We run rehabilitation clinics, and we need a wearable powered exoskeleton for the hips and legs, with its own walking frame, for gait training after stroke or spinal injury.
A therapist walks behind the wearer. We own the machines and pay for their repairs.

1. Fit wearers of up to 100 kg and 1.50 to 1.90 m: hip joint to knee 375 to 465 mm, knee to ankle 370 to 465 mm, hips 350 to 430 mm wide, thighs 540 to 650 mm round, waists 950 to 1,150 mm.
2. Carry a wearer with no leg strength on either leg alone.
3. Walk on level indoor floors at one step every 2 seconds.
4. Raise a wearer with no leg strength from an ordinary chair. The knees must not give way if power fails.
5. Wearers move across sideways from a wheelchair. The machine's legs must clear the way without tools.
6. Run for 1 hour on a nominal 50 V supply. Batteries are changed without tools.
7. Weigh no more than 30.5 kg, walking frame included.
8. The walking frame folds, sets to height without tools, and passes a door 900 mm wide in use.
9. The therapist needs the controls, a handhold and a stop button within reach from behind.
10. Our technicians must be able to replace motors, electronics and worn pieces at a bench. Surfaces are wiped with disinfectant, and soft pieces come off for washing.
11. Expect assessment to IEC 80601-2-78.
12. We need 100 a year. The maker is a small precision machine shop that assembles by hand and has no injection moulds or press dies.

---

**What one leg has to carry**

The hardest moment is single stance with a limp wearer. Wearer and machine without the walking frame come to about 127 kg, or 1,245 N, and all of it goes through one sole. A foot has to stand well inboard of a hip joint that sits outside the body. I put the middle of the foot 112 mm inboard of the hip pivot. Load on the inner part of the sole adds about 40 mm, and 2 degrees of inward lean on the longest leg adds 37 mm. That makes 0.19 m × 1,245 N, about 240 Nm, trying to fold the leg inward. This moment sizes more of the frame than the motors do.

Sitting sets the knee. With a level thigh of 465 mm, each knee sees half the trunk (34 kg), about 8 kg of machine, and a 10 kg thigh at 285 mm: 9.81 × (42 × 0.465 + 10 × 0.285) = 220 Nm.

For the hip, holding a straight leg 30 degrees forward takes about 45 Nm. At a step every 2 seconds the knee bends 60 degrees in about half a second. That is 120 deg/s on average and some 190 at the peak.

**Four drives, and springs at the ankles**

I power hips and knees and leave the ankles sprung. Powered ankles would put two more motors where the leg swings fastest, and the mass limit is tight already. Each ankle has two die springs of 219 N/mm, 27 mm below its axis. Together they give 2 × 219 × 27² = 319,000 Nmm per radian, or 5.6 Nm per degree, so 56 Nm at 10 degrees, where rubber pads take over.

For the drives I weigh a flat motor with a strain-wave reducer on the pivot against a ball screw and crank. Motor, brake and reducer would then stack up sideways on the pivot and widen the machine, and the reducer's output bearing would have to take the 240 Nm of tilt. The ball screw lies beside the pelvis or along the thigh, and the pivot becomes a plain 20 mm shaft. Hip and knee work alike: a 50 mm frameless motor (0.54 Nm rated, 1.75 peak), a 12 × 3 screw, a profile rail, two links and a 44 mm crank. The ratio is 2π × 44 / 3 = 92 in mid range. At 90 percent efficiency the hip then gives 45 Nm rated and 145 peak with the leg 30 degrees forward, and 5,000 rpm gives about 320 deg/s.

The price is a lever that shrinks toward the ends. The knee has 118 Nm peak at 90 degrees, but only about 80 when straight or fully bent. Peak thrust is 1.75 × 2π × 0.9 / 0.003 = 3.3 kN from the motor, but 3 × 2π / 0.003 = 6.3 kN when the brake holds. A pair of angular-contact bearings takes it at the motor end; their static rating has yet to be checked at 6.3 kN.

In stance the pivot's bushes see 240 Nm over 36 mm, or 6.6 kN, plus half the weight: 7.2 kN on 20 × 10 mm, so 36 MPa. PTFE-lined bushes take about 140 in slow movement. A 20 × 42 ball bearing has about 5 kN of static rating and would leave hardly any wall in the 46 mm nose.

The knees also get spring-applied brakes of 3 Nm on the motor shaft, worth 225 Nm at 90 degrees. The hips go free without power.

**Fitting the machine to the body**

Each hip block slides on two 16 mm steel bars. They bend most where they leave the chassis, at the widest setting with the leg angled outward: 1,245 N × 0.2 m = 250 Nm, or 125 Nm / 402 mm³ = 310 MPa each, against a yield of at least 750 for quenched and tempered 42CrMo4. Their fatigue strength at the chassis edge, which chrome plating lowers, has yet to be worked out. One bar would let the block rotate. The pads stand 341 to 445 mm apart, and at the widest setting 60 and 76 mm of bar stay in the block. An M8 thrust screw sets the leg's sideways angle. It sits 43 mm from the axis, so it carries 5.6 kN against a rating of 9.

Thigh and shank telescope on 20 mm tubes of 42CrMo4, from 370 to 490 mm and from 328 to 468 mm. The thigh tube has a 5 mm wall and sees about 340 MPa across its keyway, under half its yield. Fatigue is still open: both tubes have their scale cut 0.2 mm deep across the side in tension, and the sum must include that notch. Aluminium of this diameter would fail by fatigue, as 7075's limit is about 250 MPa under a load that comes and goes. Split clamps lock the lengths, and screws in the keyways stop the travel.

For the wheelchair transfer I could make the whole leg detachable, but then cables and the hip drive would need quick couplings. Instead the thigh hinges outward by 60 degrees just below the hip. When it's shut, a tongue on the crank bears on a fixed web, so the sprung latch carries none of the stance load.

**Making a hundred a year**

Most loaded leg pieces are milled from 7075, with inside corners that follow the cutters. The knee crank and upper shank are one piece, which saves a joint under full moment. Hip frames, hip cranks and carriages serve both sides; the knee frames are handed, because the thigh tube runs 22 mm to one side of them. The chassis is milled from 6061. Side panels are cut from 1.5 mm phenolic laminate, and most covers are printed in PA12. Only the silicone key mat needs a mould, a simple two-plate one. The walking frame is bent 6063 tube.

**Power, cables and the stop**

Two 25.2 V, 7 Ah packs in series give 50 V and 353 Wh. They slide down rails onto plugs and snap in. Two relays in series feed the drives, and each pole of the stop button opens one. The button stands on top of the backpack, with a handle and a corded controller behind.

One braided harness per leg is clamped at the hip and hangs in a loop outside the thigh, long enough for every thigh length. The foot sensor's wires run inside the shank as a coiled cord.

**Assembly and service**

In each drive the rail goes in first, then the screw, nut and carriage, then the thrust bearings, the motor housing with its stator, and the rotor. Crank, links and tail block follow. The legs push into the hip blocks from the front, and the harnesses go in before the last covers. Motors, brakes and encoders have plugs. The rotor hub is bonded as well as pinned, so changing a motor takes a punch and some heat.

**Check against the brief**

The changes asked for below aren't in the model yet; they and the clinics' answer under 7 hold up its release.

1. Body sizes: met for legs, hips, waist and thighs. Bands close on waists of 900 to 1,200 mm and thighs of 520 to 680. The shoulder straps start from a fixed height on the back plate, so their fit on the shortest wearers is to be tested.
2. One-leg stance: missed for lasting use. Hip frame, hip crank and sole plate come near 7075's fatigue limit by estimate, and anodising lowers it. They need a fatigue test and a service life. All three must be thickened to leave a clear margin, which adds weight; by how much is to be worked out. The ankle springs alone don't hold a limp wearer upright; the walking frame must.
3. Walking pace: met for speed, 320 deg/s at the slowest lever against a peak of some 190. Motor heating is to be tested.
4. Rising: missed for a limp wearer, with 118 Nm against 220. The wearer must lean forward and push with the arms. At 105 degrees of knee bend the ratio is 63, so the motor needs 220 / (63 × 0.9) = 3.9 Nm peak and a margin. At 280 W and 48 V for 0.54 Nm, it already takes 19 of the amplifier's 20 A for 1.75 Nm, so that must grow too, and a longer motor's room below the hip drive is to be checked on the shortest thigh. Power failure: missed for the tallest limp wearer. At 90 degrees the brake's 225 Nm just holds the 220, but with the feet drawn back to 105 degrees it holds only about 190. It needs 220 / 63 = 3.5 Nm and a margin, and the thrust bearings and ball nut a check from 7.3 kN up. That pull acts 13 mm off the screw: 7.3 × 13 = 95 Nm, less 16 from the link's slant, against 63 for the rail's block, so the drive needs a stronger guide. The brakes have no hand release. They need one that locks again when let go. A released knee folds under a limp wearer, and free hips let the trunk fold forward, so a power cut or stop must short all four motors to slow both. How fast they then sink is to be tested.
5. Transfer: to be tested. The thigh swings 60 degrees out without tools, but the hip drive stays beside the seat. If wearers can't get past it, it must swing away too.
6. Supply and battery change: met. One hour allows 353 W on average, to be tested.
7. Mass: missed. I estimate 34.5 kg, which also adds about 3 percent to the stance loads. No cheap cure takes off 4 kg, and the changes under 2 and 4 add more: will the clinics accept a heavier machine?
8. Walking frame: met for width and height. It is at most 801 mm wide over the rear tips, and moves 127 mm up or down on snap buttons. Folding: missed in part. Either side folds by 95 degrees and locks, but the second then meets the first and stops short of its catch. The side folded last needs its catch hole where the two meet, at an angle to be worked out.
9. Reach from behind: met. Handle, controls and button stand about 1.2 to 1.6 m above the floor, from the shortest standing wearer to the tallest. The stop button has a 28 mm mushroom head, as a plain 13 mm button is easily missed in a hurry.
10. Repair: met at a bench. Washing: missed in part. Pads peel off and most straps come off with their clamp bars, but the thigh tongues are sewn to glued tape, and the webbings that lift the shoulder straps are sewn round the back plate. The tape needs a clamp bar instead of glue, and the webbings a buckle. The strap closes over the whole tape, so places for the bar and the buckle are to be worked out. Wiping round the vented motor caps is to be tested. The blackened steel screws can rust under disinfectant and need a coating that resists it.
11. Standard: missed at the hips, and otherwise to be tested. The open fork under the hip drive can pinch fingers while the wearer stands up. A fixed shroud would block the thigh, so hands must stay clear. The fork needs a folding hood that follows the thigh, with ribs stiff and close enough to keep fingers out. How it folds is to be worked out.
12. Volume and tooling: met for tooling, as no piece needs an injection mould or press die. Volume isn't shown: the shop's hours for two machines a week must be added up.

Two small faults remain. The foot wires flex at about 5 mm radius over the knee, where 6 is usual. The belly band touches a thigh support beyond about 117 degrees of hip flexion, and the cloth has to give. Both need a cure before release: a wider bend for the wires, and belly bands cut back at their lower edge, by how much is to be worked out.

design.py (build123d, millimetres) builds the pieces and their assembly, and ends with product, the parts list, where each made piece names the folder of its shop programs. Part 1 of 4:

FILE: design.py
"""Powered lower-body exoskeleton for gait training, with its walker. X forward, Y left, Z up."""
import math
from collections import defaultdict
from contextlib import contextmanager

from build123d import *


# ---- Skeleton and pose
LEFT, RIGHT = 1, -1
HIP_Y, THIGH, KNEE_IN, SHANK, ANKLE = 214, 408, 22, 446, 100
LEAN, ADDUCTION = 0.5, {RIGHT: 0.5, LEFT: 1.5}
HIP_FLEX, KNEE_FLEX, TOE_UP = {RIGHT: 29, LEFT: 1.5}, {RIGHT: 49, LEFT: 1}, {RIGHT: 5, LEFT: 0}
HIP_RANGE, KNEE_RANGE, ABDUCTION_RANGE, ANKLE_RANGE = (-20, 135), (0, 120), (-2, 4), 10
WIDTH_TRAVEL, THIGH_TRAVEL, SHANK_TRAVEL, SWING_OUT, TWIST = (0, 52), (-38, 82), (-118, 22), 60, (-5, 30)

# ---- Backpack, about the middle of the hip axis
REAR, FRONT, FLOOR, COVER_T, PLATE_T = -184, -126, -129, 2, 3
PLATE_MIDDLE, PLATE_FACE, EDGE_BREAK = FRONT + PLATE_T / 2, FRONT + PLATE_T, 0.3
WAIST, CHEST, BOTTOM, TOP, FIN_Z = 70, 82, -18, 505, (181, 272)
BAR_X, BAR_Z, BAR_D, BAR_HALF = -156, (12, 76), 16, (216, 232)
FIN_COUNT, FIN_PITCH, FIN_GAP, FIN_BACK = 16, 7.6, 4.6, -173
AMP_Y, AMP_Z, AMP = (-48, -16, 16, 48), 228, (26, 30, 46)
BOARD_X, BOARD_T, POWER_Z, MAIN_Z = -134, 1.6, 338, 428
POWER_SIZE, MAIN_SIZE = (128, 92), (110, 64)
TRUNK_HOLE, TRUNK_BORE, PACK_HOLE = (-139, -2), 18.5, (-150, 172)
RESISTOR_AT, RESISTOR_HOLES = (FLOOR - 4, -10, 274), [(-20, -10.5), (20, 10.5)]
STOP_AT, SWITCH_AT, GLAND_AT = (-158, -45), (-158, -12), (-158, 48)
HANDLE_X = (-234, -218)
PACK_Z, PACK_PLUG, PACK_PINS, RAIL_X, RAIL_Z = (198, 473), (-152, 106), [(-3.6, 0), (3.6, 0)], -150, (256, 322, 410)
PLUG_SIZE, PLUG_DEPTH = (15.6, 8.2), 8  # XT60


def pairs(*spots):
    return [(k * u, *rest) for u, *rest in spots for k in (1, -1)]


def symmetric(*half):
    return [*half, *[(-u, *rest) for u, *rest in reversed(half)]]


def polar(radius, angle, centre=(0, 0)):
    return centre[0] + radius * math.cos(math.radians(angle)), centre[1] + radius * math.sin(math.radians(angle))


def turned(angle, *spots):
    c, s = polar(1, angle)
    return [(u * c - v * s, u * s + v * c, *rest) for u, v, *rest in spots]


COVER_SCREWS = [*pairs((61, -9), (61, 47), (61, 103), (72, 160), (30, 93)), (0, -9)]
LIP_SCREWS, FIN_SCREWS, TAB_SCREWS, HUMP_SCREWS = pairs((30, 176)), pairs((73, 192), (73, 256)), pairs((30, 267)), pairs((41, 414))
HANDLE_SCREWS, HOOD_SCREWS, DOCK_SCREWS = pairs((72, 322), (72, 452)), pairs((73, 286)), pairs((22, 451))
PLATE_SCREWS, SACRAL_SCREWS, TAIL_SCREWS = pairs((61, 103), (72, 160), (72, 180), (72, 256), (72, 452)), pairs((61, 34), (61, 58)), [(-158, 32), (-158, -32)]
POWER_HOLES, MAIN_HOLES = pairs((55, 41), (55, -41)), pairs((50, 27), (50, -27))
AMP_SCREWS = [(y, AMP_Z + z) for y in AMP_Y for z in (-27, 27)]
SHOE_SCREWS = [(-171, 191), (-137, 191)]
STRAP_SLANT, STRAP_AT, BAR_HOLES, SQUEEZE = 9, (0, 78, 540), [(0, -17), (0, 17)], 0.5
STRAP_BAR_Z, POST_D, POST_H = (-54, -198), 7.1, 7  # the bars of a shoulder strap and of its side webbing
LIFT_EDGE, LIFT_SLOT = -12, -21.5  # the top of the back plate and its slot for a lift webbing, in the strap's axes


def on_plate(*spots):
    """From the left shoulder strap's axes to the back plate's."""
    return [(y + STRAP_AT[1], z + STRAP_AT[2], *rest) for y, z, *rest in turned(STRAP_SLANT, *spots)]


ANCHORS = pairs(*on_plate(*[(y, z) for z in STRAP_BAR_Z for _, y in BAR_HOLES]))
WING_SCREWS = [(22, z) for z in (145, 195, 235)]  # along the back plate's wing

# ---- Hip block
BLOCK_X, BLOCK_Y, BLOCK_Z, RECESS_X, ABDUCT_Z = (-174, -142), (104, 233), (1, 111), -167, 33
WIDTH_LOCK, ABDUCT_LOCK, ADJUSTER_AT, ADJUSTER_LENGTH, END_T, END_SUNK = (132, 60), (180, 99), (-170, 76), 20, 10, 3
LINER_Y, LEVER_T, LEVER_HUB, LEVER_HEX, LEVER_EDGE, BUSH_SEAT_X = (141, 171), 6, 12, 17, 9.3, -142.5
END_GAP, END_RIM_X, END_RIM_Z = 0.6, -177, (46, 101)  # the cover's dome ends in a blunt rim beside the end plate
CAP_THROAT, THROAT_SHIFT = 40, 3.5  # leaves a land where the sink round the abduction cap runs out through the dome
END_SCREWS, BLOCK_COVER_SCREWS = [(-161, 55), (-149, 55), (-161, 92), (-156, 103.5)], [(-160, 118), (-160, 158)]

# ---- Drive, about its pivot: X across toward the screw, Z along the screw
HIP_TILT, KNEE_TILT, SCREW_X, PIN_X, LEAD = 20, 6, 62, 49, 3
CRANK, HIP_LINK, KNEE_LINK = 44, 79.9, 154.5
HIP_PHASE, KNEE_PHASE = 65, 42  # the crank's angle from the screw with the leg straight
HIP_TOP, KNEE_TOP, BRIDGE = 172, 249, 20
WALL_X, HALF, BOSS, FORK, FORK_DEPTH, NOSE, PANEL_T = (28, 34, 90, 96), 18.5, 23.2, 13.1, (32.5, 35), 23, 1.5
MOTOR_SCREWS, MOTOR_EAR, MOTOR_TOP, BRAKE_H, LEAD_Y, LID_SCREW_Z = pairs((30, 8.5), (30, -8.5)), 5, 48.5, 30, 21, 43
RAIL_SCREWS, TAIL_Z, BLOCK_SCREWS = (-162, -137, -62, -37), (-197, -178), pairs((10, -1.5), (10, 28.5))
TAIL_BLOCK_SCREWS, TAIL_DOWEL, NUT_LOCK_Z, PAD_T = pairs((6, TAIL_Z[0] + 11)), (0, TAIL_Z[0] + 4), 15, 2
RAIL_HALF, DATUM = 6, 1.5  # the shoulder that lines up the rail
RIB_X, RIB_CUT, HIP_RIB_Z, KNEE_RIB_Z = 76, 50, (FORK_DEPTH[0], 44, 126), (46, 68, 182)  # a frame's two ribs, and the undercut between them
LINK_Y, LINK_T, ENCODER_HOLES, ENCODER_D, ENCODER_RING = 6.3, 4, [(0, 19.5), (0, -19.5)], 46, 4
BRAKE_SCREWS, LID_TURN, HUB_PIN_Z, STOP_BORE = pairs((20, 0)), 30, 10, 15
PIVOT_SEAT, TAIL_SEAT, END_PLAY, THRUST_SHIM = 23, 10.99, 0.3, 0.3  # H7 for the pivot bushes, N7 for the 685 bearing
JOURNAL, LINK_JOURNAL, CRANK_HALF = 19.97, 7.975, 11.5  # f7 for ISO 3547 bushes; the crank has 0.2 of play between their flanges
CRANK_BORE, LINK_BORE, DOWEL = 19.93, 7.95, {d: d - 0.02 for d in (4, 5, 8, 10)}  # tight on the pivot shaft, the link pins and m6 dowels
CAP_SCREWS, CAP_SKIRT, HIP_CAP, KNEE_CAP = pairs((31, -52)), -70, (64, 13), (102, 26)  # a cap's height and crown radius
TRUNK_SCREWS, HIP_PANEL_SCREWS = [(31, 92), (93, 30)], [(93, 92), (93, -18), (14, 44)]
KNEE_PANEL_SCREWS = turned(-KNEE_TILT, (93, 168), (93, 112), (93, 72))
GUIDE_X, GUIDE_SCREWS, SHROUD_SCREWS = 30.5, [(19, 84), (19, 140), (19, 196)], turned(-KNEE_TILT, (68, 27), (80, 32))

# ---- Thigh, about the hip axis; sleeve about the knee axis
TUBE_D, SWING_Z, SOCKET_Z, COLLAR_Z, TWIST_DOG, COLLAR_SCREW = 20, -50, (-140, -108), (-157, -141), -116, (-20, 0)
SOCKET_HALF, SOCKET_GAP, SOCKET_SCREWS, SOCKET_SEAT = 21, 0.5, pairs((15, -115), (15, -133)), 9
THIGH_BORE, DOG_SEAT, RELIEF_AT, RELIEF_D = 10, -18, (SOCKET_GAP, -106), 8.5  # the relief rounds the socket's root
SWING_BORE, TONGUE, SWING_SHOULDER, FORK_FLOOR = 10.05, (9, 7, 30), 13.5, -84.5  # the tongue's half width, half thickness and reach
TONGUE_FLARE = (2, 5.5)  # how far and over what length the tongue's root widens
LATCH_AT, LATCH_T, LATCH_LIFT, LATCH_SEAT = (14, -78), 6, 14, (-1, -105)
SLEEVE_Z, SLEEVE_CLAMP, SLEEVE_DOG, FERRULE_AT = (50, 212), (-22, 192), 203, (48, 14.5)
THIGH_CENTRE, SUPPORT_Y, SUPPORT_T, SUPPORT_SCREWS, THIGH_STRAP_Z = (-14, -121), -36, 5, pairs((8, -98), (8, -134)), -166
TRUNK, KNEE_BUNDLE, BRANCH, FOOT_LEAD, LEAD_HEIGHT = 11, 8.5, 5, 3, 15  # the harness across
CHASSIS_CLIP, HIP_CLIP, KNEE_CLIP_Z = (12, 56), (55, 68), 76
FERRULE, FERRULE_D = [(0, 0, 0), (0, 0, -48), (14, 0, -84)], 16

# ---- Shank, about the knee axis; foot about the ankle axis
SHANK_END, SHANK_HALF, SHANK_ROUNDS, SHANK_CLAMP, CUFF_Z, CALF_CENTRE, CALF_R = -245, (14, 13), (-188, -68), (-17, -232), -108, (0, -96), 68
LUG_HALF, LUG_SCREWS, CALF_STRAP_Z = 6, [(47, CUFF_Z + z) for z in (-12, 12)], (20, -42)
CORD_Z, CORD_END, CORD_END_D, CORD_CLAMP = (160, -51), (0, -43), 16, (11, -54)
SPRING_Z, SPRING_X, SPRING_D, FOOT_Y, SOLE_Z, ANKLE_BASE, INSOLE_TOP = -27, (8, 41.2), 25, -90, (-96, -88), -80, 5
STEM_SOCKET, STEM_PIN_Z, STEM_TIP, ANKLE_PAD, TAIL_OFFSET = (24, 62), 43, -64, (3, 18), -4.8
ANKLE_SCREWS, SOLE_SCREWS = [(-63, -74), (16, -74), (46, -74), (46, -48), (27, 5), (-48, 20), (-56, -44)], [(x, y) for x in (-42, 34) for y in (-8, 8)]
FOOT_BOARD_AT, FOOT_BOARD, FOOT_BOARD_HOLES = (-33, -1.5), (28, 32), [(-10, -12), (10, 12)]
HEEL_SCREWS, STRAP_SCREWS, SOLE_LEAD_HOLE = [(-52, FOOT_Y + y) for y in (-16, 16)], [(56, FOOT_Y + y) for y in (-28, 28)], (-30, 14.5)

# ---- Controller, about the middle of its screen
KEYS = [(75, 20), (75, 31), (75, 9), (64, 20), (86, 20), (64, 9), (89, 33)]
MAT_FEET = [(69.5, 14.5), (80.5, 14.5), (69.5, 25.5), (82, 26.5), (82, 36), (92, 26)]
CASE_SCREWS, KEY_BOARD_HOLES = [(-59, -35), (-59, 32), (66, -34), (91, 11)], [(58, 33), (66, -6)]
CONTROLLER_AT, CONTROLLER_TILT, DOCK_MAGNETS, CORD_D = (-272, 8, 478), 36, [(-22, -22), (38, -22)], 5
DOCK_PEGS = [(x, 2) for x, _ in DOCK_MAGNETS]
PEG_PLAY, PEG_FLOAT = 0.3, 0.5  # the first peg locates the controller; the second clocks it, and floats each way in a slot

# ---- Walker; its side frame lies in a plane through the rear tip
WALKER_AT, WALKER_YAW, WALKER_HALF, WALKER_TOE, WALKER_CAMBER = (-150, 18), 2, 372, 3, 3.3
WALKER_D, WALKER_WALL, LEG_D, BEND_R, WHEEL_D, HOLE_PITCH = 25.4, 1.4, 22.2, 56, 125, 25.4
FRONT_AXLE, FRONT_RAKE, BRACE_Z, WALKER_AWAY = (494, 63), 3.3, 285, 900
SIDE_FRAME = [(0, 0, 255), (0, 0, 678), (217, 0, 725), (120, 0, 930), *[(x, 0, z) for x, z in (polar(r, 90 + FRONT_RAKE, FRONT_AXLE) for r in (868, 198))]]
CROSS_TUBES = {"upper": (717, 50, 4, 22), "lower": (602, 106, 16, 12)}  # height along the front leg; reach forward, up and inward

PITCH = {2: 0.4, 2.5: 0.45, 3: 0.5, 4: 0.7, 5: 0.8, 6: 1, 8: 1.25, 12: 1, 18: 1}
WAYS = {"+x": (1, 0, 0), "-x": (-1, 0, 0), "+y": (0, 1, 0), "-y": (0, -1, 0), "+z": (0, 0, 1), "-z": (0, 0, -1)}


# ---- Sketches and features. Seen along x a sketch has (y, z), along y (x, z), along z (x, y).
def about(u, v, radius):
    """In an outline: an arc about this centre."""
    return u, v, radius, "centre"


def tangent(first, second):
    """The direction of the line from one circle (centre, radius; negative turns right) to the next."""
    (p, r), (q, s) = first, second
    return (q - p) / complex(math.sqrt(max(abs(q - p) ** 2 - (s - r) ** 2, 0)), s - r)


def outline(*corners):
    """A closed sketch through corners (u, v) or (u, v, radius)."""
    spots = [complex(c[0], c[1]) for c in corners]
    sense = math.copysign(1, sum((a.conjugate() * b).imag for a, b in zip(spots, spots[1:] + spots[:1])))
    rough, circles = [(s, sense * c[2] if len(c) == 4 else 0) for s, c in zip(spots, corners)], []
    for k, corner in enumerate(corners):
        radius = corner[2] if len(corner) > 2 else 0
        if len(corner) == 4 or not radius:
            circles.append(rough[k])
            continue
        a, b = tangent(rough[k - 1], rough[k]), tangent(rough[k], rough[(k + 1) % len(spots)])
        turn = math.atan2((b / a).imag, (b / a).real)
        radius = math.copysign(radius, turn)
        circles.append((spots[k] + a / abs(a) * radius * (1j - math.tan(turn / 2)), radius))
    lines = []
    for (p, r), (q, s) in zip(circles, circles[1:] + circles[:1]):
        way = tangent((p, r), (q, s))
        lines.append([(w.real, w.imag) for w in (p - 1j * way * r, q - 1j * way * s, way)])
    with BuildSketch() as sketch:
        with BuildLine():
            for (start, end, way), following in zip(lines, lines[1:] + lines[:1]):
                Line(start, end)
                if math.dist(end, following[0]) > 1e-6:
                    TangentArc(end, following[0], tangent=way)
        make_face()
    return sketch.sketch


def box(u0, u1, v0, v1, radius=0):
    return outline((u0, v0, radius), (u1, v0, radius), (u1, v1, radius), (u0, v1, radius))


def discs(d, *spots):
    with BuildSketch() as sketch:
        with Locations(*(spots or [(0, 0)])):
            Circle(d / 2)
    return sketch.sketch


def slot(width, a, b):
    return outline(about(*a, width / 2), about(*b, width / 2))


def beside(path, offset):
    """The path that runs so far to the left of a path: (u, v), and (u, v, radius) at each bend."""
    spots, corners = [complex(c[0], c[1]) for c in path], []
    ways = [(b - a) / abs(b - a) for a, b in zip(spots, spots[1:])]
    for corner, spot, a, b in zip(path, spots, ways[:1] + ways, ways + ways[-1:]):
        turn = math.atan2((b / a).imag, (b / a).real)
        p = spot + offset * a * (1j - math.tan(turn / 2))
        corners.append((p.real, p.imag, *[radius - offset * math.copysign(1, turn) for radius in corner[2:]]))
    return corners


def toward(a, b, length):
    """The point so far from a on the way to b."""
    return tuple(u + (v - u) * length / math.dist(a[:2], b[:2]) for u, v in zip(a[:2], b[:2]))


def ribbon(path, thickness):
    """The edge of a bent sheet whose middle runs through path."""
    return outline(*beside(path, -thickness / 2), *reversed(beside(path, thickness / 2)))


def hexagon(flats, centre=(0, 0)):
    return [polar(flats / math.sqrt(3), 60 * k, centre) for k in range(6)]


def point(axis, level, u, v):
    return {"x": (level, u, v), "y": (u, level, v), "z": (u, v, level)}[axis[-1]]


def plane(axis, level):
    return {"x": Plane.YZ.offset(level), "y": Plane.XZ.offset(-level), "z": Plane.XY.offset(level)}[axis]


def facing(face, level, u=0, v=0):
    """A place on the face that looks this way, with its z pointing out."""
    return Plane(point(face, level, u, v), (0, 1, 0) if face[1] == "x" else (1, 0, 0), WAYS[face]).location


def pad(axis, start, end, sketch, mode=Mode.ADD, on=Location()):
    way = Vector(WAYS["+" + axis]) * (end - start)
    extrude(on * plane(axis, start).location * sketch, way.length, dir=(on * Pos(way)).position - on.position, mode=mode)


def pocket(axis, start, end, sketch, on=Location()):
    pad(axis, start, end, sketch, Mode.SUBTRACT, on)


def trim(axis, sketch):
    pad(axis, -600, 600, sketch, Mode.INTERSECT)


def blend(axis, sections, mode=Mode.ADD, ruled=False):
    loft([plane(axis, level).location * sketch for level, sketch in sections], ruled=ruled, mode=mode)


def spin(profile, mode=Mode.ADD, places=(Location(),)):
    """Revolves a profile of (diameter, z) or (diameter, z, radius) about z, at each place."""
    solid = revolve(Plane.XZ * outline(*[(d / 2, *rest) for d, *rest in profile]), Axis.Z, mode=Mode.PRIVATE)
    add([place * solid for place in places], mode=mode)


def drill(face, level, spots, d, depth, sink=0, on=Location()):
    """Holes from the face that looks this way; sink is the diameter of a countersink or lead-in."""
    mouth = [(d, (d - sink) / 2), (sink, 0)] if sink else [(d, 0)]
    spin([(0, -depth), (d, -depth), *mouth, (0, 0)], Mode.SUBTRACT, [on * facing(face, level, *s) for s in spots])


def tap(face, level, spots, d, depth, on=Location(), core=None, sink=0):
    """Blind threads, or reamed holes, with the drilled hole running on beneath."""
    core, below = core or d - PITCH[d], depth + 3 * PITCH.get(d, 0.5)
    mouth = [(d, (d - sink) / 2), (sink, 0)] if sink else [(d, 0)]
    spin([(0, -below - 0.18 * core), (core, -below), (core, -depth), (d, -depth), *mouth, (0, 0)], Mode.SUBTRACT, [on * facing(face, level, *s) for s in spots])


def tube(corners, d, wall, radius):
    with BuildLine() as path:
        FilletPolyline(*corners, radius=radius)
    start = Plane(corners[0], z_dir=Vector(corners[1]) - Vector(corners[0]))
    sweep(start * (discs(d) - discs(d - 2 * wall)), path.line)


def rim(part, axis, end):
    return part.faces().sort_by(axis)[end].edges()


def cut_edges(part, sheet):
    """The edges in which a piece's cut faces meet the faces of the sheet that it came from."""
    sides = [face for face in part.faces() if any(all(side.is_inside(edge @ 0.5, 1e-4) for edge in face.outer_wire().edges()) for side in sheet)]
    edges = [edge for face in sides for edge in face.edges()]
    return [edge for edge in edges if sum(edge.is_same(other) for other in edges) == 1]


def turned_piece(profile):
    with BuildPart() as p:
        spin(profile)
    return p.part


def sleeve(bore, d, z0, z1, edge=0):
    outside = [(d - 2 * edge, z0), (d, z0 + edge), (d, z1 - edge), (d - 2 * edge, z1)] if edge else [(d, z0), (d, z1)]
    return [(bore, z0), *outside, (bore, z1)]


def other_hand(part):
    with BuildPart() as p:
        add(mirror(part, Plane.XZ, mode=Mode.PRIVATE))
    return p.part


# ---- Backpack
def chassis_outline():
    return outline(*symmetric((WAIST, BOTTOM, 4), (WAIST, 110, 30), (CHEST, 146, 30), (CHEST, TOP, 22)))


def make_chassis():
    inner = CHEST - 3
    bosses = [c for z in sorted((286, *RAIL_Z)) for c in ((inner, z - 7.5, 6.5), (67, z - 6, 5), (67, z + 6, 5), (inner, z + 7.5, 6.5))]
    room = symmetric((6, -4, 4), (8, BOTTOM + 4, 6.5), (55, BOTTOM + 4, 6.5), (55, 109, 5), (68, 113, 6.5), (inner - 1, 150, 6.5), (66, 154, 5), (66, 198, 5),
                     (inner, 200, 6.5), *bosses, (inner, 444, 6.5), (66, 446, 5), (66, 458, 5), (inner, 460, 6.5), (inner, TOP - 3, 19))
    boards = [(y, POWER_Z + z) for y, z in POWER_HOLES] + [(y, MAIN_Z + z) for y, z in MAIN_HOLES]
    with BuildPart() as p:
        pad("x", REAR, FRONT, chassis_outline())
        pocket("x", REAR, FLOOR, outline(*room))
        pad("x", REAR, FLOOR, discs(14, *pairs((30, 93))))
        pad("z", -4, 0, centred((54, 30), 3), on=facing("-x", *RESISTOR_AT))
        drill("+z", 0, RESISTOR_HOLES, 3, 7, on=facing("-x", *RESISTOR_AT))
        tap("-x", REAR, COVER_SCREWS + FIN_SCREWS + HOOD_SCREWS, 3, 8)
        tap("-x", REAR, HANDLE_SCREWS, 5, 13)
        tap("+x", FRONT, PLATE_SCREWS + SACRAL_SCREWS, 4, 10)
        drill("+x", FRONT, boards, 4.2, 3)
        drill("-x", REAR, [(62, z) for z in BAR_Z], 6, BAR_X - REAR - 4)
        drill("+y", WAIST, [(BAR_X, z) for z in BAR_Z], BAR_D, 2 * WAIST, sink=17)
        for face, k in (("+y", 1), ("-y", -1)):
            drill(face, k * WAIST, [TRUNK_HOLE], TRUNK_BORE, 19)
            drill(face, k * CHEST, [PACK_HOLE], 11, 17)
            tap(face, k * CHEST, SHOE_SCREWS + [(RAIL_X, z) for z in RAIL_Z], 4, 10)
        drill("-z", BOTTOM, TAIL_SCREWS, 4, 4)
        drill("+z", TOP, [STOP_AT, SWITCH_AT], 16.2, 3)
        drill("+z", TOP, [GLAND_AT], 9.2, 3)
    return p.part


def make_lower_cover():
    with BuildPart() as p:
        pad("x", REAR - COVER_T, REAR, chassis_outline())
        trim("x", box(-90, 90, BOTTOM, FIN_Z[0] - 0.4))
        drill("-x", REAR - COVER_T, COVER_SCREWS + LIP_SCREWS, 3.4, COVER_T)
    return p.part


def make_finned_panel():
    with BuildPart() as p:
        pad("x", REAR - COVER_T, REAR, box(-CHEST, CHEST, *FIN_Z, 1))
        pad("x", REAR, FIN_BACK, box(-64.5, 64.5, 171, 262, 5))
        for k in range(FIN_COUNT):
            y = (k - (FIN_COUNT - 1) / 2) * FIN_PITCH
            pocket("x", REAR - COVER_T, FIN_BACK - 5, slot(FIN_GAP, (y, 186), (y, 258)))
        drill("-x", REAR - COVER_T, FIN_SCREWS + TAB_SCREWS, 3.4, COVER_T)
        drill("-x", REAR, LIP_SCREWS, 3, FIN_BACK - REAR)
        drill("+x", FIN_BACK, AMP_SCREWS, 3, FIN_BACK - REAR + COVER_T)
    return p.part


def make_upper_cover():
    with BuildPart() as p:
        pad("x", REAR - COVER_T, REAR, chassis_outline())
        trim("x", box(-90, 90, FIN_Z[1] + 0.5, TOP))
        pad("x", REAR, REAR + 8, box(-38, 38, 262.5, 278, 3) + discs(8, *HUMP_SCREWS))
        drill("-x", REAR - COVER_T, TAB_SCREWS + HUMP_SCREWS, 2.3, 10)
        drill("-x", REAR - COVER_T, HOOD_SCREWS, 3.4, COVER_T)
        drill("-x", REAR - COVER_T, HANDLE_SCREWS, 10.6, COVER_T)
        pocket("x", REAR - COVER_T, REAR, box(-30, 30, 400, 465, 8))
    return p.part


def make_hump():
    def tier(inset, x):
        return x, outline(*symmetric((50 - inset, 348 + inset, 22 - inset / 2), (58 - inset, 490 - inset, 22 - inset / 2)))
    with BuildPart() as p:
        blend("x", [tier(0, REAR - COVER_T), tier(6, -193), tier(20, -196), tier(24, -202)], ruled=True)
        blend("x", [tier(2.6, REAR - COVER_T), tier(7, -191), tier(21.5, -194), tier(25.5, -200)], Mode.SUBTRACT, ruled=True)
        pad("x", -193.2, REAR - COVER_T, discs(10, *HUMP_SCREWS))
        drill("-x", -198, HUMP_SCREWS, 6.4, 10)
        drill("-x", -198, HUMP_SCREWS, 3.2, 12)
        pocket("x", -203, -199, Sketch([slot(3, (-26, z), (26, z)) for z in (444, 450, 456)]))  # for the beeper
    return p.part


def make_handle():
    with BuildPart() as p:
        pad("x", *HANDLE_X, outline(*symmetric((36, 328, 60), about(72, 322, 12), (72, 395, 160), about(72, 452, 12))))
        pocket("x", *HANDLE_X, outline(*symmetric((58, 349, 14), (50, 395, 140), (57, 439, 14))))
        fillet(rim(p, Axis.X, 0) + rim(p, Axis.X, -1), 6)
        drill("-x", HANDLE_X[0], HANDLE_SCREWS, 5.5, 20)
        drill("-x", HANDLE_X[0], HANDLE_SCREWS, 9.5, 6)
        drill("-x", HANDLE_X[0], DOCK_SCREWS, 4, 20)
    return p.part


HANDLE_POST = [(5.5, 0), (10, 0), (10, 2), (19, 2), (19, 5), (14, 24), (13, REAR - HANDLE_X[1]), (5.5, REAR - HANDLE_X[1])]


def make_handle_post():
    return turned_piece(HANDLE_POST)


def make_tail():
    def ring(z, back, half, wall=0):
        return z, box(back + wall, FRONT - 0.3 - wall, wall - half, half - wall, 8 - wall)
    with BuildPart() as p:
        blend("z", [ring(-66, -172, 48), ring(-58, -178, 56), ring(BOTTOM, -186, WAIST)], ruled=True)
        blend("z", [ring(-63, -173, 49, 3), ring(-57, -178, 56, 3), ring(BOTTOM, -186, WAIST, 3)], Mode.SUBTRACT, ruled=True)
        pad("z", -65, BOTTOM, discs(14, *TAIL_SCREWS))
        pad("x", -171, -164, outline(*symmetric((5, -70, 10), (18, -64, 22), (31, -70, 10), (40, -70, 3), (43, -64))))
        drill("-z", -66, TAIL_SCREWS, 8.5, 44)
        drill("-z", -66, TAIL_SCREWS, 4.5, 48)
    return p.part


LOWER_BAR, UPPER_BAR = [sleeve(0, BAR_D - 0.04, -half, half, 1) for half in BAR_HALF]  # at the widest setting 60 and 76 of them stay in each block


def make_lower_bar():
    return turned_piece(LOWER_BAR)


def make_upper_bar():  # the ends of its flats stop the width clamps
    with BuildPart() as p:
        spin(UPPER_BAR)
        for k in (1, -1):
            pocket("x", -9, -6.5, box(-9, 9, k * (WIDTH_LOCK[0] - 8 + WIDTH_TRAVEL[0]), k * (WIDTH_LOCK[0] + 8 + WIDTH_TRAVEL[1])))
    return p.part


BACK_PLATE = [(PLATE_MIDDLE + 23, -160), (PLATE_MIDDLE, -137, 6), (PLATE_MIDDLE, 137, 6), (PLATE_MIDDLE + 23, 160)]


def wing(side):
    """The axes of a wing of the back plate, from the middle of the sheet."""
    return Pos(PLATE_MIDDLE, side * BACK_PLATE[2][1], 0) * Rot(0, 0, -side * 45)


def wing_holes(side, level, depth):
    drill("+x", level, [(side * y, z) for y, z in WING_SCREWS], 5.5, depth, on=wing(side))


def make_band_bar():  # squeezes a belly band to the wing
    return bare_board(box(-7, 7, 124, 248, 5), [(0, z) for _, z in WING_SCREWS], 5, 5)


def make_wing_tab():
    return bare_board(outline(about(0, 0, 8), (10, -15, 2), (10, 15, 2)), [(0, 0)], 5.5, PLATE_T)


def make_back_plate():
    ear = on_plate((21, LIFT_EDGE, 6), (-21, LIFT_EDGE, 6))
    with BuildPart() as p:
        pad("z", 70, 535, ribbon(BACK_PLATE, PLATE_T))
        sheet = p.faces().filter_by(Axis.Z, reverse=True).sort_by(Axis.Y)[1:-1]
        trim("x", outline(*symmetric((98, 72, 10), (112, 118, 8), (170, 118), (170, 250), (130, 250, 4), (130, 326, 8), (134, 334, 8), (134, 360, 8), (130, 368, 8), (130, 440, 40), (112, 500, 30),
                                     *ear, (48, 528, 8), (28, 528, 8), (24, 516, 4))))
        for side in (LEFT, RIGHT):
            pocket("x", FRONT, PLATE_FACE, slot(4, *[(side * y, z) for y, z in on_plate((-12.5, LIFT_SLOT), (12.5, LIFT_SLOT))]))
        drill("+x", PLATE_FACE, pairs((40, 518)), 9, PLATE_T)
        chamfer(cut_edges(p.part, sheet), EDGE_BREAK)  # all that a hand or a webbing meets
        drill("+x", PLATE_FACE, PLATE_SCREWS, 4.5, PLATE_T)
        drill("+x", PLATE_FACE, ANCHORS, POST_D, PLATE_T)
        for side in (LEFT, RIGHT):
            wing_holes(side, PLATE_T / 2, PLATE_T)
        for half, low, high in ((45, 110, 265), (54, 290, 440)):
            pocket("x", FRONT, PLATE_FACE, box(-half, half, low, high, 15))
    return p.part


def make_sacral_plate():
    with BuildPart() as p:
        pad("x", FRONT, FRONT + 3, outline(*symmetric((94, -68, 12), (70, 0, 40), (70, 68, 6))))
        drill("+x", FRONT + 3, SACRAL_SCREWS, 4.5, 3)
    return p.part


# ---- Batteries
def pack_section(inset):
    return outline((-181 + inset, 83 + inset, 3), (-127 - inset, 83 + inset, 3), (-127 - inset, 161 - inset, 6 - inset), (-157 + 0.7 * inset, 161 - inset, 8 - inset), (-181 + inset, 100, 6))


def plug_outline(inset):  # XT60, keyed by two cut corners
    x, y = PLUG_SIZE[0] / 2 - inset, PLUG_SIZE[1] / 2 - inset
    return outline((-x, -y), (x - 0.6 * y, -y), (x, -0.4 * y), (x, 0.4 * y), (x - 0.6 * y, y), (-x, y))


def make_battery_case_left():
    low, high = PACK_Z[0], PACK_Z[1] - 3
    with BuildPart() as room:
        pad("z", low + 2.5, high, pack_section(2.2))
        trim("x", outline((80, low), (134, low, 10), (161, low + 37, 20), (161, high), (80, high)))
        pocket("z", low, 445, box(RAIL_X - 12.5, RAIL_X + 12.5, 80, 92.6))
        pocket("z", low, 227, box(-182, -176, 80, 101))
        pocket("z", low, low + PLUG_DEPTH, plug_outline(-2.5), Pos(*PACK_PLUG))
    with BuildPart() as p:
        pad("z", low, high, pack_section(0))
        trim("x", outline((80, low), (138, low, 12), (162, low + 32, 20), (162, high), (80, high)))
        add(room.part, mode=Mode.SUBTRACT)
        pocket("z", low, 441, box(RAIL_X - 5.2, RAIL_X + 5.2, 80, 87))
        pocket("z", low, 441, box(RAIL_X - 9.3, RAIL_X + 9.3, 85.7, 89.4))
        for half, y0, y1 in ((5.2, 80, 87), (9.3, 85.7, 89.4)):
            blend("z", [(low + z, box(RAIL_X - half - flare, RAIL_X + half + flare, y0 - flare, y1 + flare)) for z, flare in ((0, 1.5), (10, 0))], Mode.SUBTRACT, ruled=True)
        pocket("z", low, low + PLUG_DEPTH, plug_outline(-0.5), Pos(*PACK_PLUG))
        pocket("y", 86, 98, outline((-182, 217.2), (-178.6, 216.7), (-178.6, 226), (-182, 226)))
    return p.part


def make_battery_case_right():
    return other_hand(make_battery_case_left())


def make_battery_lid_left():
    with BuildPart() as p:
        pad("z", PACK_Z[1] - 3, PACK_Z[1], pack_section(0))
        fillet(rim(p, Axis.Z, -1), 1.5)
        pad("z", PACK_Z[1] - 8, PACK_Z[1] - 3, pack_section(2.4) - pack_section(4.2))
    return p.part


def make_battery_lid_right():
    return other_hand(make_battery_lid_left())


def make_cell_block_left():  # fourteen 18650 cells on their protection board, whose female XT60 lies sunk in the case
    cells = [(-139, 103), (-139, 121), (-139, 139), (-154.6, 112), (-154.6, 130)]
    with BuildPart() as p:
        for tier in range(3):
            z = 262 + 66 * tier
            pad("z", z, z + 65, discs(18.4, *cells[:4 if tier == 2 else 5]))
            pad("z", z - 1, z, box(-158, -135, 106, 134, 3))
        pad("z", PACK_Z[0] + PLUG_DEPTH, 261, box(-163, -141, 96, 130, 2))
        pad("z", PACK_Z[0] + 0.5, PACK_Z[0] + PLUG_DEPTH, plug_outline(1.05), on=Pos(*PACK_PLUG))
        drill("-z", PACK_Z[0], PACK_PINS, 3.5, PLUG_DEPTH, on=Pos(*PACK_PLUG))
    return p.part


def make_cell_block_right():
    return other_hand(make_cell_block_left())


def make_battery_rail():
    with BuildPart() as p:
        pad("y", 0, 4, box(-5, 5, RAIL_Z[0] - 10, RAIL_Z[2] + 10, 3))
        pad("y", 4, 7, box(-9, 9, RAIL_Z[0] - 10, RAIL_Z[2] + 10, 5))
        drill("+y", 7, [(0, z) for z in RAIL_Z], 4.5, 7, sink=9)
    return p.part


def make_battery_shoe_left():
    x, y = PACK_PLUG
    with BuildPart() as p:
        pad("x", -183.5, -130, outline((CHEST, 160), (104, 160, 10), (118, 176, 10), (118, PACK_Z[0]), (CHEST, PACK_Z[0])))
        pad("y", 87, 97, outline((-183.5, 197), (-181.3, 197), (-181.3, 217.5), (-178.9, 217.15), (-178.9, 218.5), (-184.2, 232), (-186.5, 231), (-183.5, 223)))
        pocket("x", x - 11, x + 9, outline((CHEST, 163), (103, 163, 8), (115, 177, 8), (115, 188), (CHEST, 188)))
        pocket("z", PACK_Z[0] - PLUG_DEPTH, PACK_Z[0], plug_outline(-0.1), Pos(x, y))
        pocket("z", 187, PACK_Z[0], plug_outline(1), Pos(x, y))
        drill("+y", 118, SHOE_SCREWS, 8, 32)
        drill("+y", 118, SHOE_SCREWS, 4.5, 36)
    return p.part


def make_battery_shoe_right():
    return other_hand(make_battery_shoe_left())


def make_battery_socket():  # the male XT60: its pins stand in a keyed shroud
    with BuildPart() as p:
        pad("z", -PLUG_DEPTH, PLUG_DEPTH - 0.2, plug_outline(0))
        pocket("z", 0, PLUG_DEPTH, plug_outline(1))
        pad("z", 0, PLUG_DEPTH - 1.5, discs(3.5, *PACK_PINS))
    return p.part


def make_brake_resistor():
    with BuildPart() as p:
        pad("z", 0, 2.5, centred((50, 29), 2))
        pad("x", -25, 25, outline((-7, 0), (7, 0), about(0, 8, 7)))
        drill("+z", 2.5, RESISTOR_HOLES, 3.4, 2.5)
    return p.part


def make_servo_amplifier():  # stands on x = 0; motor and sensor sockets below, supply and bus above
    deep, wide, high = AMP
    with BuildPart() as p:
        pad("x", 0, 2, box(-wide / 2, wide / 2, -31, 31, 3))
        pad("x", 2, deep, box(-wide / 2, wide / 2, -high / 2, high / 2, 1))
        drill("+x", 2, [(0, -27), (0, 27)], 3.4, 2)
    return p.part


def make_panel_button():  # 16 mm panel switch
    return turned_piece([(0, -22), (14, -22), (14, -9), (16, -9), (16, 0), (19, 0), (18, 2), (13, 2), (13, 5, 1), (0, 5)])


def make_stop_button():  # 16 mm panel switch with a mushroom head
    return turned_piece([(0, -22), (14, -22), (14, -9), (16, -9), (16, 0), (19, 0), (18, 2), (14, 2), (14, 9), (28, 11), (28, 18, 4), (0, 18)])


def bare_board(sketch, holes, d, thickness=BOARD_T):
    with BuildPart() as p:
        pad("z", 0, thickness, sketch)
        drill("+z", thickness, holes, d, thickness)
    return p.part


def centred(size, radius):
    return box(-size[0] / 2, size[0] / 2, -size[1] / 2, size[1] / 2, radius)


def make_power_board():
    return bare_board(centred(POWER_SIZE, 3), POWER_HOLES, 3.2)


def make_main_board():
    return bare_board(centred(MAIN_SIZE, 3), MAIN_HOLES, 3.2)


def make_encoder_board():
    return bare_board(discs(ENCODER_D) & box(-15, 15, -30, 30), ENCODER_HOLES, 2.7, 1)


def make_foot_board():
    return bare_board(centred(FOOT_BOARD, 2), FOOT_BOARD_HOLES, 2.7)


def make_key_board():
    return bare_board(outline((0, -12, 2), (74, -12, 2), (78, 3, 2), (85, 5, 2), (85, 16, 1), (94, 16, 1), (94, 38, 4), (54, 38, 2), (50, 33, 2), (0, 33, 2)), KEY_BOARD_HOLES, 2.4)


# ---- Controller
def controller_outline(inset=0):
    i = inset
    return outline((-66 + i, -42 + i, 12 - i), (76 - 0.8 * i, -42 + i, 12 - i), (84 - 0.8 * i, -2 + 0.8 * i, 10 + i), (99 - i, 5 + 0.6 * i, 9 - i),
                   (99 - i, 44 - i, 12 - i), (56 + 0.4 * i, 44 - i, 10 - i), (48 + 0.4 * i, 39 - i, 8 + i), (-66 + i, 39 - i, 12 - i))


def key_outlines(radius):
    """A hexagon, four arrows round it, and two round keys."""
    arrow = outline(*symmetric((radius + 0.4, 0.4 - radius, radius - 3), (radius + 0.4, radius, radius + 0.2)))
    shapes = [Rot(0, 0, 30) * outline(*[(*corner, radius - 3) for corner in hexagon(2 * radius)]), *[Rot(0, 0, angle) * arrow for angle in (0, 180, 90, 270)], *[discs(2 * radius)] * 2]
    return [Pos(*key) * shape for key, shape in zip(KEYS, shapes)]


def make_controller_front():
    with BuildPart() as p:
        pad("z", -15, 0, controller_outline())
        fillet(rim(p, Axis.Z, -1), 3)
        pocket("z", -15, -2, controller_outline(2.2))
        pad("z", -15, -2, discs(7, *CASE_SCREWS))
        pad("z", -9, -2, discs(5.5, *KEY_BOARD_HOLES))
        pocket("z", -2, 0, centred((97, 56), 1))
        pocket("z", -0.6, 0, centred((104, 63), 3))
        pocket("z", -2, 0, Sketch(key_outlines(4.8)))
        drill("-z", -15, CASE_SCREWS, 2.3, 10)
        drill("-z", -9, KEY_BOARD_HOLES, 1.75, 6.5)
        drill("+x", 99, [(24, -15)], 9, 3)
    return p.part


def dock_peg(play):
    return [(0, -27), (7 + play, -27), (7 + play, -23.5), (4 + play, play - 21.5), (0, play - 21.5)]


def make_controller_back():
    hollow, (x, y) = dock_peg(PEG_PLAY), DOCK_PEGS[1]
    with BuildPart() as p:
        pad("z", -26, -15, controller_outline())
        fillet(rim(p, Axis.Z, 0), 4)
        pocket("z", -23.5, -15, controller_outline(2.2))
        pad("z", -24, -15, discs(9, *CASE_SCREWS))
        pad("z", -24, -21, discs(16, *DOCK_MAGNETS))
        pad("z", -24, -19.5, discs(12, *DOCK_PEGS))
        spin(hollow, Mode.SUBTRACT, [Pos(*DOCK_PEGS[0])])
        blend("z", [(z, slot(d, (x - PEG_FLOAT, y), (x + PEG_FLOAT, y))) for d, z in hollow if d], Mode.SUBTRACT, ruled=True)
        drill("-z", -26, CASE_SCREWS, 6.2, 8.5)
        drill("-z", -26, CASE_SCREWS, 3.2, 11)
        drill("-z", -26, DOCK_MAGNETS, 12.2, 3)
        drill("+x", 99, [(24, -15)], 9, 3)
    return p.part


def make_key_mat():
    with BuildPart() as p:
        pad("z", -3.2, -2, outline((58, 3, 4), (81, 3, 4), (84, 15.5, 2), (95, 15.5, 2), (95, 39, 6), (66, 39, 4), (64, 27, 2), (58, 26, 3)))
        spin([(0, -6.8), (3.6, -6.8), (4, -3.2), (0, -3.2)], places=[Pos(*key) for key in KEYS])
        for key, crown in zip(key_outlines(4.5), key_outlines(3.7)):
            blend("z", [(-2, key), (1.2, key), (2, crown)], ruled=True)
        spin([(0, -9), (2.4, -9), (3, -3.2), (0, -3.2)], places=[Pos(*foot) for foot in MAT_FEET])
    return p.part


def make_display():  # 4.3 inch module
    with BuildPart() as p:
        pad("z", -6.5, -2, centred((105.5, 67), 1))
        pad("z", -2, -0.6, centred((96, 55), 1))
        pad("z", -14, -6.5, box(-44, -36, -5, 5))
    return p.part


def controller_place():
    return Pos(CONTROLLER_AT) * Rot(0, CONTROLLER_TILT, 0) * Plane((0, 0, 0), (0, -1, 0), (-1, 0, 0)).location


def make_dock():
    def edge(y, z):
        spot = (controller_place() * Pos(0, y, z)).position
        return spot.X, spot.Z
    with BuildPart() as p:
        pad("y", -42, 42, outline((HANDLE_X[0], 442), (HANDLE_X[0], 468), edge(10, -26), edge(-42.3, -26), edge(-42.3, -14), edge(-46, -14), (*edge(-46, -31), 3)))
        drill("-x", HANDLE_X[0] - 50, DOCK_SCREWS, 8, 45)
        drill("-x", HANDLE_X[0] - 50, DOCK_SCREWS, 4.5, 50)
        spin(dock_peg(0), places=[controller_place() * Pos(*peg) for peg in DOCK_PEGS])
        drill("+z", -26, DOCK_MAGNETS, 12.2, 3, on=controller_place())
    return p.part


def make_coiled_cord():
    """From the controller's side down beside the handle, under it and up to the top of the chassis, with a moulded grommet and a plug."""
    grommet = [(0, -5), (12, -5), (12, -3), (9, -3), (9, 0), *[(12 - z / 4.5 - cut, z + step) for z in range(0, 18, 3) for cut, step in ((0, 0), (0.4, 2), (2, 2), (2, 3))], (0, 18)]
    ends = [controller_place() * facing("+x", 99, 24, -15), facing("+z", TOP, *GLAND_AT)]
    start, finish = [(end * Pos(0, 0, 16)).position for end in ends]
    hang = Edge.make_spline([Vector(v) for v in ((-208, -114, 352), (-204, -88, 292), (-202, -20, 246), (-202, 60, 262), (-204, 104, 330), (-204, 110, 410))])
    turns, way_in, way_out = 56, hang % 0, hang % 1
    with BuildPart() as p:
        for spots, ways in (([start, (-236, -128, 462), (-212, -120, 400), hang @ 0], [(0, -1, 0), way_in]), ([hang @ 1, (-196, 100, 490), (-172, 66, 540), finish], [way_out, (0, 0, -1)])):
            lead = Edge.make_spline([Vector(v) for v in spots], [Vector(w) for w in ways])
            sweep(Plane(lead @ 0, z_dir=lead % 0) * discs(CORD_D), lead)
        rings = [Plane(hang @ (k / (2 * turns)), x_dir=(hang % (k / (2 * turns))).cross(Vector(1, 0, 0)), z_dir=hang % (k / (2 * turns))) * discs(18 if k % 2 else 12) for k in range(2 * turns + 1)]
        loft(rings, ruled=True)
        spin(grommet, places=ends[:1])
        spin([(0, -6), (6, -6), (6, 2), (11, 2), (11, 10), (8, 18), (0, 18)], places=ends[1:])
    return p.part


def make_cord_socket():
    return turned_piece([(0, -12), (9, -12), (9, 0), (12, 0), (12, 2), (6, 2), (6, -6), (0, -6)])


# ---- Soft harness; each path is the middle of the cloth
def strap(path, thickness, axis, start, end, eyes=()):
    with BuildPart() as p:
        pad(axis, start, end, ribbon(path, thickness))
        if eyes:
            drill("-x", PLATE_FACE, eyes, POST_D + 0.2, thickness)
    return p.part


PAD_COVER = [(PLATE_FACE, -100.5), (PLATE_FACE + 20.5, -100.5, 2), (PLATE_FACE + 20.5, 100.5, 2), (PLATE_FACE, 100.5)]
BAND_ROOT, BAND_TIP = [(PLATE_FACE + 2, 106), (PLATE_FACE + 2, 135.5, 7), (PLATE_FACE + 27.5, 161, 12)], (73, 126.7, 93)
BAND_INNER = [*BAND_ROOT, (68, 161, 88), (68, -156, 87), (-24, -156)]  # the bands overlap by 390, and close on waists of 900 to 1200
BAND_OUTER = [*[(x, -y, *radius) for x, y, *radius in BAND_ROOT], (73, -161, 92), BAND_TIP, polar(64, 150, BAND_TIP)]
BAND_TAPE, BAND_BINDING = beside([(68, 20), *BAND_INNER[-2:]], 2.5), beside([(-22, -161), *BAND_OUTER[-3:]], -2.5)
BAND_Z, SHOULDER_T, FLAP_X, PAD_SEAMS = (55, 225), 5, (FRONT + 3, FRONT + 8), (83.5, 160, 280, 466.5)

SHOULDER_STRAP = [(PLATE_FACE + SHOULDER_T / 2, -70), (PLATE_FACE + SHOULDER_T / 2, -38, 12), (-94, -2.6, 30), (-20, 28, 110), (84, 18, 70), (100, -120, 80), (62, -176)]
LIFT_LINE, BUCKLE_LINE = [beside([corner[:2] for corner in SHOULDER_STRAP[k:k + 2]], SHOULDER_T / 2 + 2.2) for k in (2, 5)]
WEBBING_LOOP = [(PLATE_FACE + 2, STRAP_BAR_Z[1] + k * 10.5, 3) for k in (1, -1)]
WEBBING_SAG = toward(*BUCKLE_LINE, 132)
WEBBING_SEAM = beside([toward(WEBBING_LOOP[0], WEBBING_SAG, length) for length in (45, 95)], -2.1)
SIDE_WEBBING = [(101, -204), (*toward(*beside(BUCKLE_LINE, 10), 20), 4), (*toward(*BUCKLE_LINE, 20), 4), (*WEBBING_SAG, 60), *WEBBING_LOOP, (PLATE_FACE + 15, WEBBING_LOOP[1][1], 10), (*WEBBING_SEAM[0], 20), WEBBING_SEAM[1]]
LIFT_LOCK = 22  # the upper ladder lock, along the shoulder strap's rise


def on_rise(along, above=0):
    return toward(*beside(LIFT_LINE, above), along)


LIFT_LOOP = [on_rise(-1, -2.1), (*on_rise(-23, -2.1), 4), (PLATE_FACE + 3, LIFT_SLOT + 1, 3), (on_rise(-34.8)[0], LIFT_SLOT + 1, 3), (*on_rise(-34.8), 3)]
LIFT_WEBBING = [*LIFT_LOOP, (*on_rise(LIFT_LOCK + 11), 3), (*on_rise(LIFT_LOCK + 11, 8.5), 3), (*on_rise(-20, 8.5), 60), (-184, -15, 26), (-184, -220)]
LIFT_TAB = beside([toward(*SHOULDER_STRAP[2:4], LIFT_LOCK + 20), *SHOULDER_STRAP[3:5], toward(*SHOULDER_STRAP[4:6], 90)], SHOULDER_T / 2 + 1)


def make_strap_bar():  # squeezes a strap's end over its whole width
    return bare_board(centred((14, 48), 3), BAR_HOLES, 4.5, 2)


def anchor_notches():  # room for the side webbings' bars
    pocket("x", FRONT, FRONT + 30, Sketch([box(k * 81, k * 120, 324, 364, 8) for k in (1, -1)]))


def make_back_pad():
    with BuildPart() as p:
        pad("x", PLATE_FACE, PLATE_FACE + 20, box(-100, 100, 80, 470, 4))
        anchor_notches()
        drill("+x", PLATE_FACE + 20, PLATE_SCREWS, 15, 20)
    return p.part


def make_back_pad_cover():
    with BuildPart() as p:
        add(strap(PAD_COVER, 1, "z", 80, 470))
        anchor_notches()
    return p.part


def make_pad_seam():  # binds the cover's ends, and quilts it into three panels
    with BuildPart() as p:
        pad("x", PLATE_FACE + 21, PLATE_FACE + 22, box(-98, 98, -3.5, 3.5))
    return p.part


def flap_outline(inset=0):
    return outline(*symmetric((166 - inset, inset - 46, 26 - inset), (166 - inset, 20 - inset, 26 - inset), (70, 27 - inset, 30)))


def make_lumbar_flap():
    with BuildPart() as p:
        pad("x", *FLAP_X, flap_outline())
    return p.part


def make_flap_binding():
    with BuildPart() as p:
        pad("x", FLAP_X[1], FLAP_X[1] + 1, flap_outline() - flap_outline(7))
    return p.part


def belly_band(path, side):
    with BuildPart() as p:
        pad("z", 55, 285, ribbon(path, 4))
        trim("y", outline((-130, 120), (-82, 120, 8), (-28, BAND_Z[0], 8), (90, BAND_Z[0]), (90, BAND_Z[1]), (-28, BAND_Z[1], 8), (-82, 285, 8), (-130, 285)))
        pocket("y", -170, 170, Sketch([slot(6, (-80, z), (-34, z - 53)) for z in (172, 228)]))  # its root is three straps
        wing_holes(side, 7, 7)
    return p.part


def make_belly_band_left():
    return belly_band(BAND_INNER, LEFT)


def make_belly_band_right():
    return belly_band(BAND_OUTER, RIGHT)


def make_band_tape():  # hook tape, on which the loop-faced outer band closes
    return strap(BAND_TAPE, 1, "z", BAND_Z[0] + 5, BAND_Z[1] - 5)


def make_band_binding():
    return strap(BAND_BINDING, 1, "z", -3.5, 3.5)


def make_shoulder_strap():
    return strap(SHOULDER_STRAP, SHOULDER_T, "y", -25, 25, [(y, STRAP_BAR_Z[0]) for _, y in BAR_HOLES])


SHOULDER_BINDING = beside([toward(*SHOULDER_STRAP[1:3], 16), *SHOULDER_STRAP[2:]], SHOULDER_T / 2 + 0.5)


def make_shoulder_binding():
    return strap(SHOULDER_BINDING, 1, "y", -3.5, 3.5)


def make_hip_pad():
    with BuildPart() as p:
        pad("z", 0, 8, slot(72, (-10, 0), (10, 0)))
    return p.part


def make_side_webbing():  # a box-stitched loop round its bar at one end, a free tail beyond the ladder lock at the other
    return strap(SIDE_WEBBING, 2, "y", -12.5, 12.5)


def make_lift_webbing():  # a bar-tacked loop round the top of the back plate; it turns back in the ladder lock, and its tail hangs behind
    return strap(LIFT_WEBBING, 2, "y", -12.5, 12.5)


def make_lift_tab():  # holds the upper ladder lock, and is sewn along the shoulder strap
    return strap(LIFT_TAB, 2, "y", -12.5, 12.5)


def make_buckle():  # ladder lock for 25 mm webbing
    with BuildPart() as p:
        pad("z", -3.2, 6, centred((40, 32), 5))
        fillet(rim(p, Axis.Z, -1), 2)
        pocket("z", -2, 0, centred((42, 25.4), 0))
        for x in (-14, -3, 8):
            pocket("z", -4, 6, box(x, x + 6, -12.5, 12.5, 1))
    return p.part


# ---- Hip block
def block_outline(inner=0, outer=0, high=0):
    (y0, y1), (z0, z1) = BLOCK_Y, BLOCK_Z
    return outline((y0 + inner, z0 + high, 5), (y1 - outer, z0 + high, 24 - 0.35 * high), (y1 - outer, z1 - high, 6), (y0 + inner, z1 - high, 5))


def make_hip_block_left():
    (x0, x1), (y0, y1), y = BLOCK_X, BLOCK_Y, WIDTH_LOCK[0]
    with BuildPart() as p:
        pad("x", x0, x1, block_outline())
        pocket("x", x0, RECESS_X, outline((192, -5), (245, -5), (245, 120), (160, 120), (160, 86, 7), (192, 76, 7)))
        pocket("x", x0, ADJUSTER_AT[0] + 4.3, slot(10, (HIP_Y + 4, ADJUSTER_AT[1]), (245, ADJUSTER_AT[1])))
        pocket("x", x0, BAR_X - 6.5, box(y - 8.1, y + 8.1, 46, 88, 3.2))
        pocket("x", x0, BAR_X - 5.5, box(y - 8.1, y + 8.1, 53, 88, 3.2))
        pocket("x", -151, x1, outline((172, 88, 7), (245, 88), (245, 120), (172, 120)))
        pocket("x", -163, x1, box(142, 194, 29, 63, 7))
        pocket("x", -170, x1, box(124, 152, 90, 106, 6.5))
        drill("+x", x1, [(HIP_Y, ABDUCT_Z)], 31, x1 - BUSH_SEAT_X)
        drill("+x", BUSH_SEAT_X, [(HIP_Y, ABDUCT_Z)], PIVOT_SEAT, 25, sink=25.4)
        drill("+x", x1, [WIDTH_LOCK], 6, 20)
        drill("+x", x1, [ABDUCT_LOCK], 6, 25)
        tap("-y", y0, [(BAR_X, bar) for bar in BAR_Z], 18, LINER_Y[-1] + 30 - y0, core=17.7, sink=19)
        for z, end in zip(BAR_Z, (BAR_HALF[0] + 0.5, y1)):
            drill("-y", y0, [(BAR_X, z)], BAR_D + 0.5, end - y0)
        tap("+y", y1, END_SCREWS, 5, 15)
        tap("+z", BLOCK_Z[1], BLOCK_COVER_SCREWS, 3, 8)
    return p.part


def make_hip_block_right():
    return other_hand(make_hip_block_left())


def make_block_cover_left():
    x0, window = BLOCK_X[0], box(-190, -140, END_RIM_Z[0], 120)
    with BuildPart() as p:
        pad("x", x0 - 1, -152, block_outline(-2.4, -2.4, -2.4))
        blend("x", [(x0 - 1, block_outline(-2.4, -2.4, -2.4)), (x0 - 6, block_outline(-1.5, 1, 4)), (x0 - 11, block_outline(1, 11, 19)), (x0 - 13.5, block_outline(5, 26, 38))])
        pocket("x", x0 - 0.5, -152, block_outline(-0.4, -0.4, -0.4))
        blend("x", [(x0 - 0.5, block_outline(-0.4, -0.4, -0.4)), (x0 - 4.5, block_outline(1, 3, 6)), (x0 - 9, block_outline(3.5, 13, 21)), (x0 - 11.3, block_outline(7, 27, 39))], Mode.SUBTRACT)
        pad("z", BLOCK_Z[1], BLOCK_Z[1] + 1, discs(9, *BLOCK_COVER_SCREWS))
        pocket("y", BLOCK_Y[1] - END_GAP, 245, window)
        pocket("y", BLOCK_Y[1] - 2, 245, window - box(-190, END_RIM_X, *END_RIM_Z))
        for z in BAR_Z:
            pocket("y", 100, BLOCK_Y[0] + 3, slot(19, (BAR_X, z), (-140, z)))
        drill("-x", -190, [(HIP_Y, ABDUCT_Z)], 34, 14.5, sink=56)
        pocket("x", -190, END_RIM_X, slot(CAP_THROAT, *[(HIP_Y - THROAT_SHIFT, ABDUCT_Z + z) for z in (0, THROAT_SHIFT)]))
        drill("-x", -190, [WIDTH_LOCK], 9, 10)
        pocket("x", -190, x0 - 0.5, slot(15, ABDUCT_LOCK, (ABDUCT_LOCK[0], 125)))
        drill("+z", BLOCK_Z[1] + 3, BLOCK_COVER_SCREWS, 3.4, 3)
    return p.part


def make_block_cover_right():
    return other_hand(make_block_cover_left())


def make_width_clamp():  # its heel lies on the block and its toe on the bar's flat
    with BuildPart() as p:
        pad("x", -8, 0, box(-8, 8, -13, 26, 3.5))
        drill("-x", -8, [(0, 0)], 6.6, 8)
    return p.part


def make_end_plate_left():  # carries the screw that sets the abduction and takes the stance moment; the lever shows in its window
    with BuildPart() as p:
        pad("y", 0, END_T, outline((-179, 47, 3), (-142, 47, 3), (-142, 86, 5), (-148, 111, 4), (-179, 111, 5)))
        drill("+y", END_T, END_SCREWS, 5.5, END_T)
        drill("+y", END_T, END_SCREWS, 10, END_SUNK)
        drill("+y", END_T, [ADJUSTER_AT], 14, 1)
        drill("+y", END_T, [ADJUSTER_AT], 8, END_T)
        pocket("y", 0, END_T, slot(6.4, (-172, 92), (-172, 103)))
    return p.part


def make_end_plate_right():
    return other_hand(make_end_plate_left())


def make_adjuster():  # about its tip; the flat of its ball swivels to the lever
    with BuildPart() as p:
        spin([(0, 0), (4.5, 0), (5.4, 1.2), (6.6, 1.2), (8, 3), (8, ADJUSTER_LENGTH - 0.6), (6.8, ADJUSTER_LENGTH), (0, ADJUSTER_LENGTH)])
        pocket("z", ADJUSTER_LENGTH - 4, ADJUSTER_LENGTH, outline(*hexagon(4)))
    return p.part


def adjuster_y(abduction):
    """Where the adjuster's tip meets the lever."""
    slant = math.radians(abduction)
    return HIP_Y + LEVER_EDGE / math.cos(slant) - (ADJUSTER_AT[1] - ABDUCT_Z - math.copysign(2.25, slant)) * math.tan(slant)


def abduction_lever(bore):  # about the shaft, seen from the front on the left side
    lock = (ABDUCT_LOCK[0] - HIP_Y, ABDUCT_LOCK[1] - ABDUCT_Z)
    ends = [turned(-angle, lock)[0] for angle in ABDUCTION_RANGE]
    with BuildPart() as p:
        pad("x", -LEVER_T, 0, outline(about(0, 0, 16), (LEVER_EDGE, 30, 20), (LEVER_EDGE, 58, 14), (-12, 76, 10), (-45, 76, 8), (-45, 57, 8), (-13, 46, 10)))
        pad("x", -LEVER_HUB, 0, discs(30))
        pocket("x", -LEVER_HUB, 0, bore)
        pocket("x", -LEVER_T, 0, slot(6.3, *ends))
    return p.part


def make_abduction_lever_left():
    return abduction_lever(outline(*hexagon(LEVER_HEX)))


def make_abduction_lever_right():
    return other_hand(make_abduction_lever_left())


SHAFT_END, CAP_HOLES, CROSS_PIN_X = RECESS_X - LEVER_HUB + 0.2, [polar(5.2, a) for a in (0, 120, 240)], -124
ABDUCTION_SHAFT = [(0, SHAFT_END), (18.8, SHAFT_END), (19.97, SHAFT_END + 0.6), (19.97, -141), (20.04, -140), (20.04, -115.6), (18.8, -115), (0, -115)]


def make_abduction_shaft():  # pressed into the hip frame and pinned
    with BuildPart() as p:
        spin(ABDUCTION_SHAFT)
        pocket("z", SHAFT_END, RECESS_X, discs(24) - outline(*hexagon(LEVER_HEX - 0.03)))
        tap("-z", SHAFT_END, CAP_HOLES, 3, 7)
        drill("+x", 11, [(0, CROSS_PIN_X)], 8, 22)
    return p.part


ABDUCTION_CAP = [(0, 0), (30, 0), (30, 2), (28, 3), (0, 3)]


def make_abduction_cap():
    with BuildPart() as p:
        spin(ABDUCTION_CAP)
        drill("+z", 3, CAP_HOLES, 3.4, 3, sink=6.7)
    return p.part
